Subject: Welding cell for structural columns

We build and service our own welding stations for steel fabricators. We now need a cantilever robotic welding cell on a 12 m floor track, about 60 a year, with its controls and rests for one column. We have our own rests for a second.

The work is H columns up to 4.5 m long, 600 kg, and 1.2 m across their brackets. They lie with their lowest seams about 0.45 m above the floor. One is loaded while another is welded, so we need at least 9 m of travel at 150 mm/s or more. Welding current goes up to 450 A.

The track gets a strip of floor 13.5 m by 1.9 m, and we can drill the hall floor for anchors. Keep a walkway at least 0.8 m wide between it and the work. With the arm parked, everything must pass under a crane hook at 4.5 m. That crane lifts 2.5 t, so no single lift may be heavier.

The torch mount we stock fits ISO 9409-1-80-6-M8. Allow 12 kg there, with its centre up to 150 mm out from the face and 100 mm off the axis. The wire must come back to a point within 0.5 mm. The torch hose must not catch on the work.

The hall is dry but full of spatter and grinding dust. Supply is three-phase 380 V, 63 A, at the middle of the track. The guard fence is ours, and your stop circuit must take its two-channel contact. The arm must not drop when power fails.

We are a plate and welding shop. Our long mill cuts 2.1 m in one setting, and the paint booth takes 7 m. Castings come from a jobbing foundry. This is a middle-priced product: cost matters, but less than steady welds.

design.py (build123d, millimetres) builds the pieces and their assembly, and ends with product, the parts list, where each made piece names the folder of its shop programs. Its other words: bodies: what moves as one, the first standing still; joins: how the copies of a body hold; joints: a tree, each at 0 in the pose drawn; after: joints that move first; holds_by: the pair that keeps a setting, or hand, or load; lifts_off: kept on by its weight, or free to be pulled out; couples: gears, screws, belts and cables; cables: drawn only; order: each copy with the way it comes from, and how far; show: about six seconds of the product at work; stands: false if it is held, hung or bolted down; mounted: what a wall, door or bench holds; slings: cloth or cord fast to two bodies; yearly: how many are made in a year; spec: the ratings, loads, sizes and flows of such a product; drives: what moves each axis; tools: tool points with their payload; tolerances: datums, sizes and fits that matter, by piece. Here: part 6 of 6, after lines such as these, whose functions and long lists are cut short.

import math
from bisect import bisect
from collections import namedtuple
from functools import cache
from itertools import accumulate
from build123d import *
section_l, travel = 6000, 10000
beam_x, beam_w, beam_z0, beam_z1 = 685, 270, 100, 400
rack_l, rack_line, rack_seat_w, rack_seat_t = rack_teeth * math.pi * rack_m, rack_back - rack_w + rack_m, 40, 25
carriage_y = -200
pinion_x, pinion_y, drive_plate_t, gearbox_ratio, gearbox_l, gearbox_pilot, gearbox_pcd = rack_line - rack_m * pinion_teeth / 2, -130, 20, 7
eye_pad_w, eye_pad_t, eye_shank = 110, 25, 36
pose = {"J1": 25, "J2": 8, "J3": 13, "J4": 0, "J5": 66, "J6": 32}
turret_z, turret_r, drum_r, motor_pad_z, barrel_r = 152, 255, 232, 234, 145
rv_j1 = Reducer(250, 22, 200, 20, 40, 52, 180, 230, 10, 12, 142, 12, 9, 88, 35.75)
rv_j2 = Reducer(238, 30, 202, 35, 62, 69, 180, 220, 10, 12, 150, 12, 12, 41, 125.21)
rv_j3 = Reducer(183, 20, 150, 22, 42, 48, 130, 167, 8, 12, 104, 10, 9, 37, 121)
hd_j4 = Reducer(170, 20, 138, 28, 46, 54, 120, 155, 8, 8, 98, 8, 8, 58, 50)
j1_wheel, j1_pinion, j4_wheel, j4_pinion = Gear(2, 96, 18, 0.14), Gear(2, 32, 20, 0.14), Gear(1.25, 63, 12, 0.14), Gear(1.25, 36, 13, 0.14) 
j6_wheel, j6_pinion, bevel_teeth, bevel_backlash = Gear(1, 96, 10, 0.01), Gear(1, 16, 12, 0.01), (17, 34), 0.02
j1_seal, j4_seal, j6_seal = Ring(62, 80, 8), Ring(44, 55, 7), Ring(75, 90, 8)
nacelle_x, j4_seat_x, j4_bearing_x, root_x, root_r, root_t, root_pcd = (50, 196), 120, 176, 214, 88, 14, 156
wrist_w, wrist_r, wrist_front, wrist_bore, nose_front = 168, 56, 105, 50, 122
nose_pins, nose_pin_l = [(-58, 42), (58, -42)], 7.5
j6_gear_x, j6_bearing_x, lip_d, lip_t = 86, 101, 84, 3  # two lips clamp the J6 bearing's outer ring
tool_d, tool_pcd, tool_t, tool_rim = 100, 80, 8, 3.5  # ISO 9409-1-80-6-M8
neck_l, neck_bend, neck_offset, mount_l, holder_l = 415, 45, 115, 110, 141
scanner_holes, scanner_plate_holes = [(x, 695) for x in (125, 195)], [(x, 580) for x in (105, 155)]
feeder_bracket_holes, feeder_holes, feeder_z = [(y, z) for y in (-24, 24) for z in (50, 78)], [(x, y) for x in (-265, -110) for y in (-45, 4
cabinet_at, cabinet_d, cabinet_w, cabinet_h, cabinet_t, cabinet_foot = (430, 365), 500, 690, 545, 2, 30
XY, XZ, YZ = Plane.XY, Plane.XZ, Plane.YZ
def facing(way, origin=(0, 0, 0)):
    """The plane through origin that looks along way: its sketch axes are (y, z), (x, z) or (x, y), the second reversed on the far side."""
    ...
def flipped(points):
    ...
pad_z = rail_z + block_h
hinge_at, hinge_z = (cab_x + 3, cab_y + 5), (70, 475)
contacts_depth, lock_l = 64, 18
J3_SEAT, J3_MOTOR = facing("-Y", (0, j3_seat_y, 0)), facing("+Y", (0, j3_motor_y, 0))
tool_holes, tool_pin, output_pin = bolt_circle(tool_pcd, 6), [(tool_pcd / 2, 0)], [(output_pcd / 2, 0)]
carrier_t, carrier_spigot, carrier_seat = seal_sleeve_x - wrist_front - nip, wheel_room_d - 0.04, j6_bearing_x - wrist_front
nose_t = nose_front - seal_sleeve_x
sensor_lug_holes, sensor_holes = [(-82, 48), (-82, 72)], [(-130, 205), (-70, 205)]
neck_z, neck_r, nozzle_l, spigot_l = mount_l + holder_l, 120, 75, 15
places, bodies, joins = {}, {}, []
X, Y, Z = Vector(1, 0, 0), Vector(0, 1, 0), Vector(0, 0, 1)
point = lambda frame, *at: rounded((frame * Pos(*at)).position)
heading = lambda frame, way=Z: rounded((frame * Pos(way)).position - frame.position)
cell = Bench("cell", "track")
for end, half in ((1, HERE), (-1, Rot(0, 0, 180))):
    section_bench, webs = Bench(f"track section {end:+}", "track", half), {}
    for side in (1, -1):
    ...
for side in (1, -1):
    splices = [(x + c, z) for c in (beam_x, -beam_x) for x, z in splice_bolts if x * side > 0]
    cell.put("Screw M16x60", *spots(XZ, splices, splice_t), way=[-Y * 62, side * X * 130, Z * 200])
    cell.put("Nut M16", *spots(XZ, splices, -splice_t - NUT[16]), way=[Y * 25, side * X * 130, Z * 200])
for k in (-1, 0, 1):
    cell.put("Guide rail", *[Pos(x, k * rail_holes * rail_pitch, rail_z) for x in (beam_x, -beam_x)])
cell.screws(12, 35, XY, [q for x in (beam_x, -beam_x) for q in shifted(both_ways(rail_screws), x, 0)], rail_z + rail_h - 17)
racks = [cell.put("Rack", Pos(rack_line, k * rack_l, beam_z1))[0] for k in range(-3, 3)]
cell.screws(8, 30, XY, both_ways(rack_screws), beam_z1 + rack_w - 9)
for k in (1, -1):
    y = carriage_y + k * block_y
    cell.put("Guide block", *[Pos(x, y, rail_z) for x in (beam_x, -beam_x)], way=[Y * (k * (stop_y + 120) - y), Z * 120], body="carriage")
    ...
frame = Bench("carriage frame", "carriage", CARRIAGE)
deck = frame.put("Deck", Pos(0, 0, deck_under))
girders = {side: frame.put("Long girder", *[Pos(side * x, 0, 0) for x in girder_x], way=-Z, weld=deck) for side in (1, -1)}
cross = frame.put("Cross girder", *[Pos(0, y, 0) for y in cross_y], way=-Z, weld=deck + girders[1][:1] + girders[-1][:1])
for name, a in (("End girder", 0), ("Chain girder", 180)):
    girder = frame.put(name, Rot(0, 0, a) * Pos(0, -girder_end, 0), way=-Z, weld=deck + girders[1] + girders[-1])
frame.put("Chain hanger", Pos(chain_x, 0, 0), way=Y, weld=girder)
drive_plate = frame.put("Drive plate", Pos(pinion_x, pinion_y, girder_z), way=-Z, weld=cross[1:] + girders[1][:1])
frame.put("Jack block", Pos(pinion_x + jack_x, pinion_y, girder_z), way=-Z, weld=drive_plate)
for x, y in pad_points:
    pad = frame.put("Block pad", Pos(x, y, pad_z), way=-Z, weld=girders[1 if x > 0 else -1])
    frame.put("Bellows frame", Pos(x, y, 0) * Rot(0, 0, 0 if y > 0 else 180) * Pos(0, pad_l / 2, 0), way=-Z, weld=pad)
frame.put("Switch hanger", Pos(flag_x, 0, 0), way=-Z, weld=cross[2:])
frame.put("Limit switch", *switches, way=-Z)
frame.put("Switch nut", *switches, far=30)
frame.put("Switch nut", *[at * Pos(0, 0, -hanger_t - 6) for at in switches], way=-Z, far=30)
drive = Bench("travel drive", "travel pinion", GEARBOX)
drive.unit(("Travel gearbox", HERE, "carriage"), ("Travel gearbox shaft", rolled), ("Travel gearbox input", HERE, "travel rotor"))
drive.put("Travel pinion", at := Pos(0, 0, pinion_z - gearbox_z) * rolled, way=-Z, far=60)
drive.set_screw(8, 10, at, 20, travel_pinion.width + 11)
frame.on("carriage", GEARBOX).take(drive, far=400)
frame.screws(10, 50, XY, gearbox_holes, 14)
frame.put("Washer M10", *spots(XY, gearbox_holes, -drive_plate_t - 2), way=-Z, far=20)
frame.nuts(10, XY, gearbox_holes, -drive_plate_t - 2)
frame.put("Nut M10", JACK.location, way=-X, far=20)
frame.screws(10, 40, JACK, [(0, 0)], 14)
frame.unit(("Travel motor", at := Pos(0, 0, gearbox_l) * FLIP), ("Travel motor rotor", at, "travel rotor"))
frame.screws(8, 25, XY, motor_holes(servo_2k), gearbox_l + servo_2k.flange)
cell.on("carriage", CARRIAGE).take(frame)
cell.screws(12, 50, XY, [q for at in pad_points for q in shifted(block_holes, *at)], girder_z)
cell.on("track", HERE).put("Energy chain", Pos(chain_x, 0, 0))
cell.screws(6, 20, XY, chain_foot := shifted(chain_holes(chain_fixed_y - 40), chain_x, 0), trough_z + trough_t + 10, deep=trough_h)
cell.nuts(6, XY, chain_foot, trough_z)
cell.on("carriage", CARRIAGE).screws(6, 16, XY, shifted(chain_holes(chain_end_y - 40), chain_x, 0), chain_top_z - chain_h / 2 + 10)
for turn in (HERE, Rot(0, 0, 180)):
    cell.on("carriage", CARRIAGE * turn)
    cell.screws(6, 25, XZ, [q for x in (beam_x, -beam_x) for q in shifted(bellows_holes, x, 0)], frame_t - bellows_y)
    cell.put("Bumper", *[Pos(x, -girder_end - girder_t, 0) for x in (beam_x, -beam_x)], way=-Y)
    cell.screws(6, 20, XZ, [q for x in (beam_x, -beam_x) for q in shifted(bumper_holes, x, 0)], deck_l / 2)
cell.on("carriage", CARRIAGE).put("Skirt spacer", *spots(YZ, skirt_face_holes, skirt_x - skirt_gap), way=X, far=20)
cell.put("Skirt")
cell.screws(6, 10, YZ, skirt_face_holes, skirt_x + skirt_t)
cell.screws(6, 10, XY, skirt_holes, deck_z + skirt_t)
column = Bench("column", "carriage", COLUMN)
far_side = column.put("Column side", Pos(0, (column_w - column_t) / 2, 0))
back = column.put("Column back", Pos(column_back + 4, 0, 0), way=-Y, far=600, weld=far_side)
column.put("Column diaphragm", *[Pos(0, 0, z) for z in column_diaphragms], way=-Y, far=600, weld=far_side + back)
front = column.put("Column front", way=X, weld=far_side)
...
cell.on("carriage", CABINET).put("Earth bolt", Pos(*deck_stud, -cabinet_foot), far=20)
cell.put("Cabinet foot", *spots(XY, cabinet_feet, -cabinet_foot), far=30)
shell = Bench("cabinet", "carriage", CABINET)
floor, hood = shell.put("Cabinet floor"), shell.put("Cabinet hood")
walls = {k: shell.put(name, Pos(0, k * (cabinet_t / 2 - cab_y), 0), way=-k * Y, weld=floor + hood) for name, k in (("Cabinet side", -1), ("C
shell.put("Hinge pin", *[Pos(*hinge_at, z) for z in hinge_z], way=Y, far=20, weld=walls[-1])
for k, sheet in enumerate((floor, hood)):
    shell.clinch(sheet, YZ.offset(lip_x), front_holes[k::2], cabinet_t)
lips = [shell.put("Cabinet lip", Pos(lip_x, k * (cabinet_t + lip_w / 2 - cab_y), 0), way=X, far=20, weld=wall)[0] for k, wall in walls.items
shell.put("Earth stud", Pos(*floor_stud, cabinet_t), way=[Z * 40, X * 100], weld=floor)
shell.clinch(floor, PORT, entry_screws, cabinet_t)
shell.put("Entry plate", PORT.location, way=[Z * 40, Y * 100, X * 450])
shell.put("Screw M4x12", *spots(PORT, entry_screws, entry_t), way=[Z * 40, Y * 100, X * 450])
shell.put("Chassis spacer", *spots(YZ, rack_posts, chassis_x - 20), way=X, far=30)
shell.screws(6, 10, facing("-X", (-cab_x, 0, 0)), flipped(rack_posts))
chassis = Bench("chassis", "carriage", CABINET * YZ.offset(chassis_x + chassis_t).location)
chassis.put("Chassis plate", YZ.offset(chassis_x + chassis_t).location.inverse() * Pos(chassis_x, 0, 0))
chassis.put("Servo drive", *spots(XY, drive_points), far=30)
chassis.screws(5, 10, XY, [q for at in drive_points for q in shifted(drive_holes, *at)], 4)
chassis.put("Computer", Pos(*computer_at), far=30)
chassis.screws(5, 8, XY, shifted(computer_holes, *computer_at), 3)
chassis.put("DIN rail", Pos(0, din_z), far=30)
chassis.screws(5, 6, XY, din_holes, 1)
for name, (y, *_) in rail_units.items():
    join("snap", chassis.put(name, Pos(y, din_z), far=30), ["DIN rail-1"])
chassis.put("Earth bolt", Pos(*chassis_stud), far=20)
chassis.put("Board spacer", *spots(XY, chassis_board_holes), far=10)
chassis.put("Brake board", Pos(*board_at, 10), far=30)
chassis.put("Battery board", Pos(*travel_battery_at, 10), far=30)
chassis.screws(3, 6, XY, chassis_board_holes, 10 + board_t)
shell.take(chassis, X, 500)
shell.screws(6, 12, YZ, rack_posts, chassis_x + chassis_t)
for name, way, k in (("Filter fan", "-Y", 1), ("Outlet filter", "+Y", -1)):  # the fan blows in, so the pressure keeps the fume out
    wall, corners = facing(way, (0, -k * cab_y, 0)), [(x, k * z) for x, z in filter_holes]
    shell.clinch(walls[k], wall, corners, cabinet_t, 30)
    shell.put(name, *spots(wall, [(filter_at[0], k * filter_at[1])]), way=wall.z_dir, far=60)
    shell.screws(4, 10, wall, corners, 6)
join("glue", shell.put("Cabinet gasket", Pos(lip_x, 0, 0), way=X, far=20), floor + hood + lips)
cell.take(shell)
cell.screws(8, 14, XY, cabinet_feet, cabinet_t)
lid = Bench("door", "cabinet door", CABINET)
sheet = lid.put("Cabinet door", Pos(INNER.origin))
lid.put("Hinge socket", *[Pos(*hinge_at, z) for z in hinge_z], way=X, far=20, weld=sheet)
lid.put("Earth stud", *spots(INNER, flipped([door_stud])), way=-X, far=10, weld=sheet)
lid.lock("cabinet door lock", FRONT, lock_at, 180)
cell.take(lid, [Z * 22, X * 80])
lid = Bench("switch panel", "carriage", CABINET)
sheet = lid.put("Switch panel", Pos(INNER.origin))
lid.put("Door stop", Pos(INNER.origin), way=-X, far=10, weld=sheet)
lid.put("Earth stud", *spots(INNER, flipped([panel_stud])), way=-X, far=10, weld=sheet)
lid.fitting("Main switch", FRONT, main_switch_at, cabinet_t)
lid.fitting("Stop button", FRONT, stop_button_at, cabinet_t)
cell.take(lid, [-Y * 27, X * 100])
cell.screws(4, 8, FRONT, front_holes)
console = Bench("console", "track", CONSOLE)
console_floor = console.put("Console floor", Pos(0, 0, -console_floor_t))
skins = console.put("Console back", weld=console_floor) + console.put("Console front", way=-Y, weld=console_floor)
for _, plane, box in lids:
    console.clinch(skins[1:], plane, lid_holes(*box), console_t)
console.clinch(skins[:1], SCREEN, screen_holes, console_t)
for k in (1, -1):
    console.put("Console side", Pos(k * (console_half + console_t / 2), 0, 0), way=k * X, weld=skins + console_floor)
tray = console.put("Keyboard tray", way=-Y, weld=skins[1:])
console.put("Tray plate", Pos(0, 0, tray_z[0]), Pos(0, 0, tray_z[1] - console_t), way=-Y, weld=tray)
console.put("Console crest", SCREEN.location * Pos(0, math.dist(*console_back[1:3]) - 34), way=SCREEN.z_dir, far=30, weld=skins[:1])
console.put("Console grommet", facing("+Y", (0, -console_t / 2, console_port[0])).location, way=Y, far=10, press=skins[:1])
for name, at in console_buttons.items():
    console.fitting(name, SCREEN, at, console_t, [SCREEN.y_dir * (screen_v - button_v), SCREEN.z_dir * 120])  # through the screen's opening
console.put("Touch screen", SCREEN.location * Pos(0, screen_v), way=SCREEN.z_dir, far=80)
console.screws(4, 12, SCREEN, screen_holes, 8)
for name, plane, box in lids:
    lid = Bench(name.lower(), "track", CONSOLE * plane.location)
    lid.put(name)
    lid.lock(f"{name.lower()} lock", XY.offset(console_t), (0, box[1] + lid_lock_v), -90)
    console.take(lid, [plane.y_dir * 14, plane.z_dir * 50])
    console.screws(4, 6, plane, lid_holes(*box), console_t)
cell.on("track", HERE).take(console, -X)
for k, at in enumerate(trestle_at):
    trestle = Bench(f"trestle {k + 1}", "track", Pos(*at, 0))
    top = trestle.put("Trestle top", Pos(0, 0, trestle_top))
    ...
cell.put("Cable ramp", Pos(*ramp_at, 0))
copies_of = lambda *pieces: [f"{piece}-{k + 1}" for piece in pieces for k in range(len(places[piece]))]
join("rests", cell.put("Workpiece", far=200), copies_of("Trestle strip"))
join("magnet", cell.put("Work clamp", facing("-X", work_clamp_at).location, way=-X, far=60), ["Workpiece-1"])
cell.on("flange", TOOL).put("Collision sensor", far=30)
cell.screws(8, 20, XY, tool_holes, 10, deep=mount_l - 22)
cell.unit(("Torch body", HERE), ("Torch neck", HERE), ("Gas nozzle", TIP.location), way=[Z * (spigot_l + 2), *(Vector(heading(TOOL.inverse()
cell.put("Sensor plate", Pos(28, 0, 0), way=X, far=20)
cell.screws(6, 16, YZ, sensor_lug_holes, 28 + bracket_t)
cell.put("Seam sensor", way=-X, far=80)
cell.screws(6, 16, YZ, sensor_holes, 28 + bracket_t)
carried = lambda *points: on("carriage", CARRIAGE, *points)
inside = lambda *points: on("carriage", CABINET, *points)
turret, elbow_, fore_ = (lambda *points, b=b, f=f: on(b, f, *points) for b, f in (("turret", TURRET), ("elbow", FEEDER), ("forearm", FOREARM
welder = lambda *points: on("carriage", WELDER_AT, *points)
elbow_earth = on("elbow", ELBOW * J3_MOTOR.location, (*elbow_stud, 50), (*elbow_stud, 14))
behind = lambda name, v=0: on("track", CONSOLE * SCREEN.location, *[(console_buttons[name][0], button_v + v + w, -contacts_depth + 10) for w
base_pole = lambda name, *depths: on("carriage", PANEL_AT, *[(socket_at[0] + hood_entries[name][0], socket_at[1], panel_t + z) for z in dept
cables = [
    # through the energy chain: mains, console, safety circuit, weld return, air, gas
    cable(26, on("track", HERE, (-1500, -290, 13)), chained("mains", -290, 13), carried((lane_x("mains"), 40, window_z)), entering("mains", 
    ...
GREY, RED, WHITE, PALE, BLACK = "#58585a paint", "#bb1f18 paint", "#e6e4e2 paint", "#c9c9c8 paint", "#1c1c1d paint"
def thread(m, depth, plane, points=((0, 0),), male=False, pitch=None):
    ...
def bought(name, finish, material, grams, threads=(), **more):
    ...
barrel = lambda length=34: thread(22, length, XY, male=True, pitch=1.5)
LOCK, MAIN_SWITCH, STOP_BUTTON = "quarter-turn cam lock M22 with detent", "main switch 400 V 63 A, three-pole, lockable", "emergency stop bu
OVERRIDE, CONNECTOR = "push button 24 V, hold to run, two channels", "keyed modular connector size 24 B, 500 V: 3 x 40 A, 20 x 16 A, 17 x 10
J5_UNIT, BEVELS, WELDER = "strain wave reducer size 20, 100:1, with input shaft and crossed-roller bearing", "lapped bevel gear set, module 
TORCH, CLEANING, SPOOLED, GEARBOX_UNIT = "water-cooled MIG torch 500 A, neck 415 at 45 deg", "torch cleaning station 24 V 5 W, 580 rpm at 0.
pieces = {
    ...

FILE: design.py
    "Lubricator": bought("automatic grease pump 24 V 30 W, 1 litre, with timer", "#d8d4c4 plastic", "PA6", 2800),
    "Lifting eye": bought("eye bolt DIN 580 M24", RED, "steel", 870, thread(24, eye_shank, XY, male=True)),
    "Hose clamp": bought("hose clamp, twin shell, 52 bore", "black plastic", "PP", 80),
    "Base socket": bought(CONNECTOR, "grey paint", "aluminium", 420),
    "Base plug": bought(CONNECTOR, "grey paint", "aluminium", 560),
    "Conduit inlet": bought("insulating bulkhead coupling M22 for a wire conduit, with a ceramic guide", "black plastic", "PA6-GF30", 45, barrel()),
    "Work clamp": bought("pot magnet with a 600 A work lead terminal, switchable", "steel", "steel", 1200),
    "Cable ramp": bought("rubber cable ramp 900 x 300 x 40, one channel 30 x 28, with holes for M8 anchors", "yellow rubber", "rubber", 7400),
    "Wire spool": bought(SPOOLED, "black plastic", "PS", 700),
    "Welding wire": bought(SPOOLED, "copper", "steel", 15000),
    "Scanner": bought("line laser scanner 24 V 15 W, class 3B", BLACK, "aluminium", 1600, thread(6, 12, facing("+Y"), flipped(scanner_holes))),
    "Wire feeder": bought("four-roll wire feeder 24 V 90 W, its rolls insulated from its case", "#2e2e2f paint", "aluminium", 6000, thread(6, 12, XY.offset(feeder_z), feeder_holes)),
    "Collision sensor": bought("insulated torch mount with collision sensor 24 V, for ISO 9409-1-80-6-M8", "aluminium", "aluminium", 1500, thread(6, 14, YZ.offset(28), sensor_lug_holes) + thread(44, 20, XY.offset(mount_l), pitch=1.5)),
    "Torch body": bought(TORCH, "black plastic", "PA6", 500, thread(44, spigot_l, XY.offset(mount_l), male=True, pitch=1.5)),  # keyed, under a union nut
    "Torch neck": bought(TORCH, "#b9a39a plastic", "brass", 900),
    "Gas nozzle": bought(TORCH, "copper", "copper", 110),
    "Seam sensor": bought("laser seam sensor 24 V 10 W", BLACK, "aluminium", 900, thread(6, 12, YZ.offset(28), sensor_holes)),
    "Welder": bought(WELDER, BLACK, "steel", 83000),
    "Welder panel": bought(WELDER, "#dcdcdc plastic", "PC", 400),
    "Coolant tank": bought(WELDER, "white plastic", "HDPE", 400),
    "Torch cleaner": bought(CLEANING, BLACK, "steel", 9000),
    "Cleaner head": bought(CLEANING, "aluminium", "aluminium", 4500),
    "Air regulator": bought(CLEANING, "aluminium", "aluminium", 500),
    "Cabinet foot": bought("rubber mount 50 x 30, M8", "black rubber", "rubber", 110, thread(8, 14, XY, male=True) + thread(8, 14, XY.offset(cabinet_foot))),
    "Chassis spacer": bought("hexagon spacer M6 x 20", "zinc steel", "steel", 18, thread(6, 20, XY.offset(20))),
    "Board spacer": bought("hexagon spacer M3 x 10, male and female", "brass", "brass", 2, thread(3, 3, XY, male=True) + thread(3, 8, XY.offset(10))),
    "Servo drive": bought("EtherCAT servo drive 400 V, 30 A peak, with safe torque off", "#303236 plastic", "PC", 2600),
    "Computer": bought("industrial computer 24 V 60 W", "aluminium", "aluminium", 2500),
    "DIN rail": bought("top-hat rail EN 60715 35 x 7.5", "zinc steel", "steel", 190),
    "Welder breaker": bought("circuit breaker 400 V 40 A, three-pole", "white plastic", "PA6", 380),
    "Breaker": bought("circuit breaker 400 V 16 A, three-pole", "white plastic", "PA6", 360),
    "Contactor": bought("contactor 400 V 25 A, coil 24 V", "grey plastic", "PA6", 550),
    "Welder contactor": bought("contactor 400 V 50 A, coil 24 V, with mirror contact", "grey plastic", "PA6", 1050),
    "Power supply": bought("power supply 400 V to 24 V 20 A, with fused outputs and current limit", "aluminium", "aluminium", 1400),
    "Safety relay": bought("two-channel safety relay 24 V, five inputs, override and five contacts", "yellow plastic", "PA6", 420),
    "Brake release unit": bought("brake release unit 24 V, with key switch and seven hold-to-run buttons", "grey plastic", "PA6", 220),
    "IO module": bought("EtherCAT terminal 24 V, 16 inputs and 16 outputs", "grey plastic", "PC", 350),
    "Earth stud": bought("welded earth stud M6 with lug, toothed washer and nut", "copper", "steel", 10),
    "Earth bolt": bought("screw-in earth stud M6 with lug, toothed washer and nut", "copper", "steel", 13, thread(6, 12, XY, male=True)),
    "Filter fan": bought("filter fan 24 V 8 W", "#8c8c8c plastic", "ABS", 600),
    "Outlet filter": bought("outlet filter for a filter fan", "#8c8c8c plastic", "ABS", 220),
    "Override button": bought(OVERRIDE, "blue plastic", "PA6", 25, barrel()),
    "Main switch": bought(MAIN_SWITCH, "red plastic", "PA6", 80, barrel()),
    "Stop button": bought(STOP_BUTTON, "red plastic", "PA6", 40, barrel()),
    "Main switch contacts": bought(MAIN_SWITCH, "grey plastic", "PA6", 200, thread(22, 15, XY.offset(-20), pitch=1.5)),
    "Stop button contacts": bought(STOP_BUTTON, "black plastic", "PA6", 40, thread(22, 15, XY.offset(-20), pitch=1.5)),
    "Override button contacts": bought(OVERRIDE, "black plastic", "PA6", 40, thread(22, 15, XY.offset(-20), pitch=1.5)),
    "Cam lock": bought(LOCK, "chrome", "zinc", 45, barrel(lock_l)),
    "Lock spindle": bought(LOCK, "chrome", "zinc", 14, thread(4, 8, facing("-Z", (0, 0, -lock_l - 3)))),
    "Lock cam": bought("cranked cam 45 for a quarter-turn lock", "zinc steel", "steel", 25),
    "Hinge pin": bought("weld-on lift-off hinge 50, pin half", PALE, "steel", 28),
    "Hinge socket": bought("weld-on lift-off hinge 50, socket half", PALE, "steel", 20),
    "Panel nut": bought("lock nut M22 x 1.5", "nickel", "brass", 10, thread(22, 6, XY.offset(6), pitch=1.5)),
    "Touch screen": bought("panel computer 19 inch, 24 V 60 W", "black plastic", "aluminium", 6500),
    "Workpiece": bought("welded H column, the user's work", "#555556 paint", "steel", 560000, prop=True),
}


def hinge(name, on, moves, frame, way=Z, limits=None):
    return {"name": name, "type": "hinge", "on": on, "moves": moves, "at": point(frame, 0, 0, 0), "axis": heading(frame, way), **({"range": [v - pose[name] for v in limits]} if limits else {})}


def spins(body, on, piece, way=Z):
    return hinge(body, on, body, places[piece][0], way)


def couple(follows, drive, ratio, follower, driver, **more):
    return {"follows": follows, "drive": drive, **({"ratio": ratio} if ratio else {}), "between": [follower, driver], **more}


def pinned(face, register, points):
    return {"datums": [face, register], "features": [{"at": [*at, 2], "position": 0.025} for at in points]}


def drive_of(joint, motor_piece, rated, peak, speed, **more):
    return {"joint": joint, "by": [f"{motor_piece}-1", f"{motor_piece} rotor-1"], "rated": rated, "peak": peak, "speed": speed, "brake": True, **more}


lifted, welding = {"J2": 12, "J3": -42, "J5": 20}, {"J2": 0, "J3": 0, "J5": 0}
product = {
    "name": "Cantilever robotic welding cell",
    "yearly": 60,
    "pieces": pieces,
    "bodies": bodies,
    "joins": joins,

    "joints": [
        {"name": "travel", "type": "slide", "on": "track", "moves": "carriage", "at": [beam_x, carriage_y, pad_z], "axis": [0, 1, 0], "range": [-travel / 2 - carriage_y, travel / 2 - carriage_y]},
        # the controller ends these ranges, and keeps every part of the arm below 3890; the stop pins of J1 to J3 stand behind the ranges
        hinge("J1", "carriage", "turret", TURRET * Pos(0, 0, turret_z), Z, (-160, 160)),
        hinge("J2", "turret", "upper arm", UPPER, Z, (-145, 80)),
        hinge("J3", "upper arm", "elbow", ELBOW * J3_SEAT.location, Z, (-75, 145)),
        hinge("J4", "elbow", "forearm", FOREARM * Pos(j4_seat_x, 0, 0), X, (-190, 190)),
        hinge("J5", "forearm", "wrist", WRIST, -Y, (-140, 120)),
        hinge("J6", "wrist", "flange", OUTPUT * Pos(0, 0, j6_gear_x), Z, (-220, 220)),
        spins("travel pinion", "carriage", "Travel gearbox shaft"),
        spins("travel rotor", "carriage", "Travel motor rotor", -Z),
        spins("J1 input", "turret", "J1 wheel"),
        spins("J1 rotor", "turret", "J1 motor rotor", -Z),
        spins("J2 rotor", "turret", "J2 motor rotor"),
        spins("J3 rotor", "elbow", "J3 motor rotor"),
        spins("J4 input", "elbow", "J4 reducer input"),
        spins("J4 rotor", "elbow", "J4 motor rotor"),
        spins("J5 input", "forearm", "J5 reducer input"),
        spins("J5 rotor", "forearm", "J5 motor rotor"),
        spins("J6 lay shaft", "wrist", "J6 lay shaft"),
        spins("J6 input", "wrist", "Bevel pinion"),
        spins("J6 rotor", "forearm", "J6 motor rotor"),
        spins("spool", "turret", "Wire spool"),  # the feeder turns it by the wire
        {**hinge("cabinet door", "carriage", "cabinet door", CABINET * Pos(*hinge_at, hinge_z[0])), "range": [0, 257], "after": {"cabinet door lock": 90}, "lifts_off": True},
        *[{**hinge(f"{lid} lock", on, f"{lid} lock", at), "range": [0, 90], "holds_by": [f"Cam lock-{k}", f"Lock spindle-{k}"]}
          for k, (lid, on, at) in enumerate(zip(("cabinet door", "console hatch", "console door"), ("cabinet door", "track", "track"), places["Cam lock"]), 1)],
    ],
    "couples": [
        couple("travel pinion", "travel", -math.degrees(1 / (rack_line - pinion_x)), "Travel pinion-1", racks[2], unit=True),
        couple("travel rotor", "travel pinion", gearbox_ratio, "Travel gearbox input-1", "Travel gearbox shaft-1", unit=True),
        couple("J1 input", "J1", rv_j1.ratio, "J1 reducer input-1", "J1 reducer output-1", unit=True),
        couple("J1 rotor", "J1 input", -j1_wheel.teeth / j1_pinion.teeth, "J1 pinion-1", "J1 wheel-1"),
        couple("J2 rotor", "J2", rv_j2.ratio, "J2 input gear-1", "J2 reducer output-1", unit=True),
        couple("J3 rotor", "J3", -rv_j3.ratio, "J3 input gear-1", "J3 reducer output-1", unit=True),
        couple("J4 input", "J4", -hd_j4.ratio, "J4 reducer input-1", "J4 reducer output-1", unit=True),
        couple("J4 rotor", "J4 input", -j4_wheel.teeth / j4_pinion.teeth, "J4 pinion-1", "J4 wheel-1"),
        couple("J5 input", "J5", 100, "J5 reducer input-1", "J5 reducer output-1", unit=True),
        couple("J5 rotor", "J5 input", None, "Pulley 24-1", "Pulley 24-2", belt="J5 belt-1"),
        couple("J6 lay shaft", "J6", -j6_wheel.teeth / j6_pinion.teeth, "J6 lay shaft-1", "J6 output shaft-1"),
        couple("J6 input", "J6 lay shaft", -bevel_teeth[1] / bevel_teeth[0], "Bevel pinion-1", "Bevel wheel-1"),
        couple("J6 rotor", "J6 input", None, "Pulley 18-1", "Pulley 42-1", belt="J6 belt-1"),  # this motor also makes up for the turn of J5
    ],
    # Rated: the motor's torque x ratio x efficiency. Peak: where the servo drive limits it, for the gearing's sake
    # The controller's ramps keep the tilt on the J1 bearing under its 2450 N m; in an emergency stop it is 3700, of the 4900 allowed
    "drives": [
        drive_of("travel", "Travel motor", 10500, 16000, 167),  # 6.4 x 70 x 0.9 on a radius of 37.5; 2980 rpm
        drive_of("J1", "J1 motor", 865, 2400, 203),  # 9.5 x 107.25 x 0.85; 3630 rpm
        drive_of("J2", "J2 motor", 1520, 4000, 203),  # 14.3 x 125.21 x 0.85; 4240 rpm
        drive_of("J3", "J3 motor", 490, 1450, 214),  # 4.8 x 121 x 0.85; 4320 rpm
        drive_of("J4", "J4 motor", 88.5, 260, 392),  # 1.27 x 87.5 x 0.8; 5720 rpm
        drive_of("J5", "J5 motor", 45.52, 107, 276),  # 0.64 x 100 x 0.72; 4600 rpm
        drive_of("J6", "J6 motor", 32.64, 65, 1356, **{"with": "J5"}),  # 1.27 x 28 x 0.92; 6330 rpm
    ],
    "tools": [{"on": "Tool flange-1", "at": point(TOOL, 0, 0, 0), "payload_kg": 12}],
    "slings": [[name, "track", "carriage"] for name in copies_of("Front bellows", "Rear bellows", "Energy chain")],
    "cables": cables,
    "order": cell.steps,
    # pin holes that go together with a second close fit; the tool flange's bore and pin hole are H7 to ISO 9409-1
    "tolerances": {"Bearing carrier": pinned([0, wrist_r - 2, 0], [carrier_spigot / 2, 0, -2], nose_pins),
                   "Wrist nose": pinned([0, wrist_r - 2, 0], [j6_seal.outer / 2, 0, nose_t - 2], nose_pins),
                   "Tool flange": {"datums": [[2 - tool_d / 2, 0, tool_t], [0, wrist_bore / 2, 2]],
                                   "features": [{"at": [0, wrist_bore / 2, 2], "size": "H7", "position": 0.024}, {"at": [*tool_pin[0], 2], "size": "H7", "position": 0.02}]}},
    "show": [
        {"move": lifted, "seconds": 0.5},
        {"move": {"travel": 2400, "J1": -70, "J4": 70, "J6": 150}, "seconds": 1},
        {"move": {"travel": -2650, "J1": 0, "J4": 0, "J6": 0}, "seconds": 1.5},
        {"move": welding, "seconds": 0.5},
        {"move": {"travel": -800, "spool": 360}, "seconds": 1.4, "steady": True},
        {"move": lifted, "seconds": 0.4},
        {"move": {"travel": -560}, "seconds": 0.2},
        {"move": welding, "seconds": 0.4},
        {"move": {"travel": 0, "spool": 480}, "seconds": 0.5, "steady": True},
    ],
    # feet, trestles, console and cable ramp are anchored to the floor; what lies in it, and the guard fence, belong to the site
    "stands": False,
    "mounted": copies_of("Levelling foot", "Trestle foot", "Console floor", "Cable ramp"),
    "spec": {"grams": 7500000, "size": [None, 12000, None], "volts": 380, "mates": [["Tool flange-1", "PCD 80"]]},
}
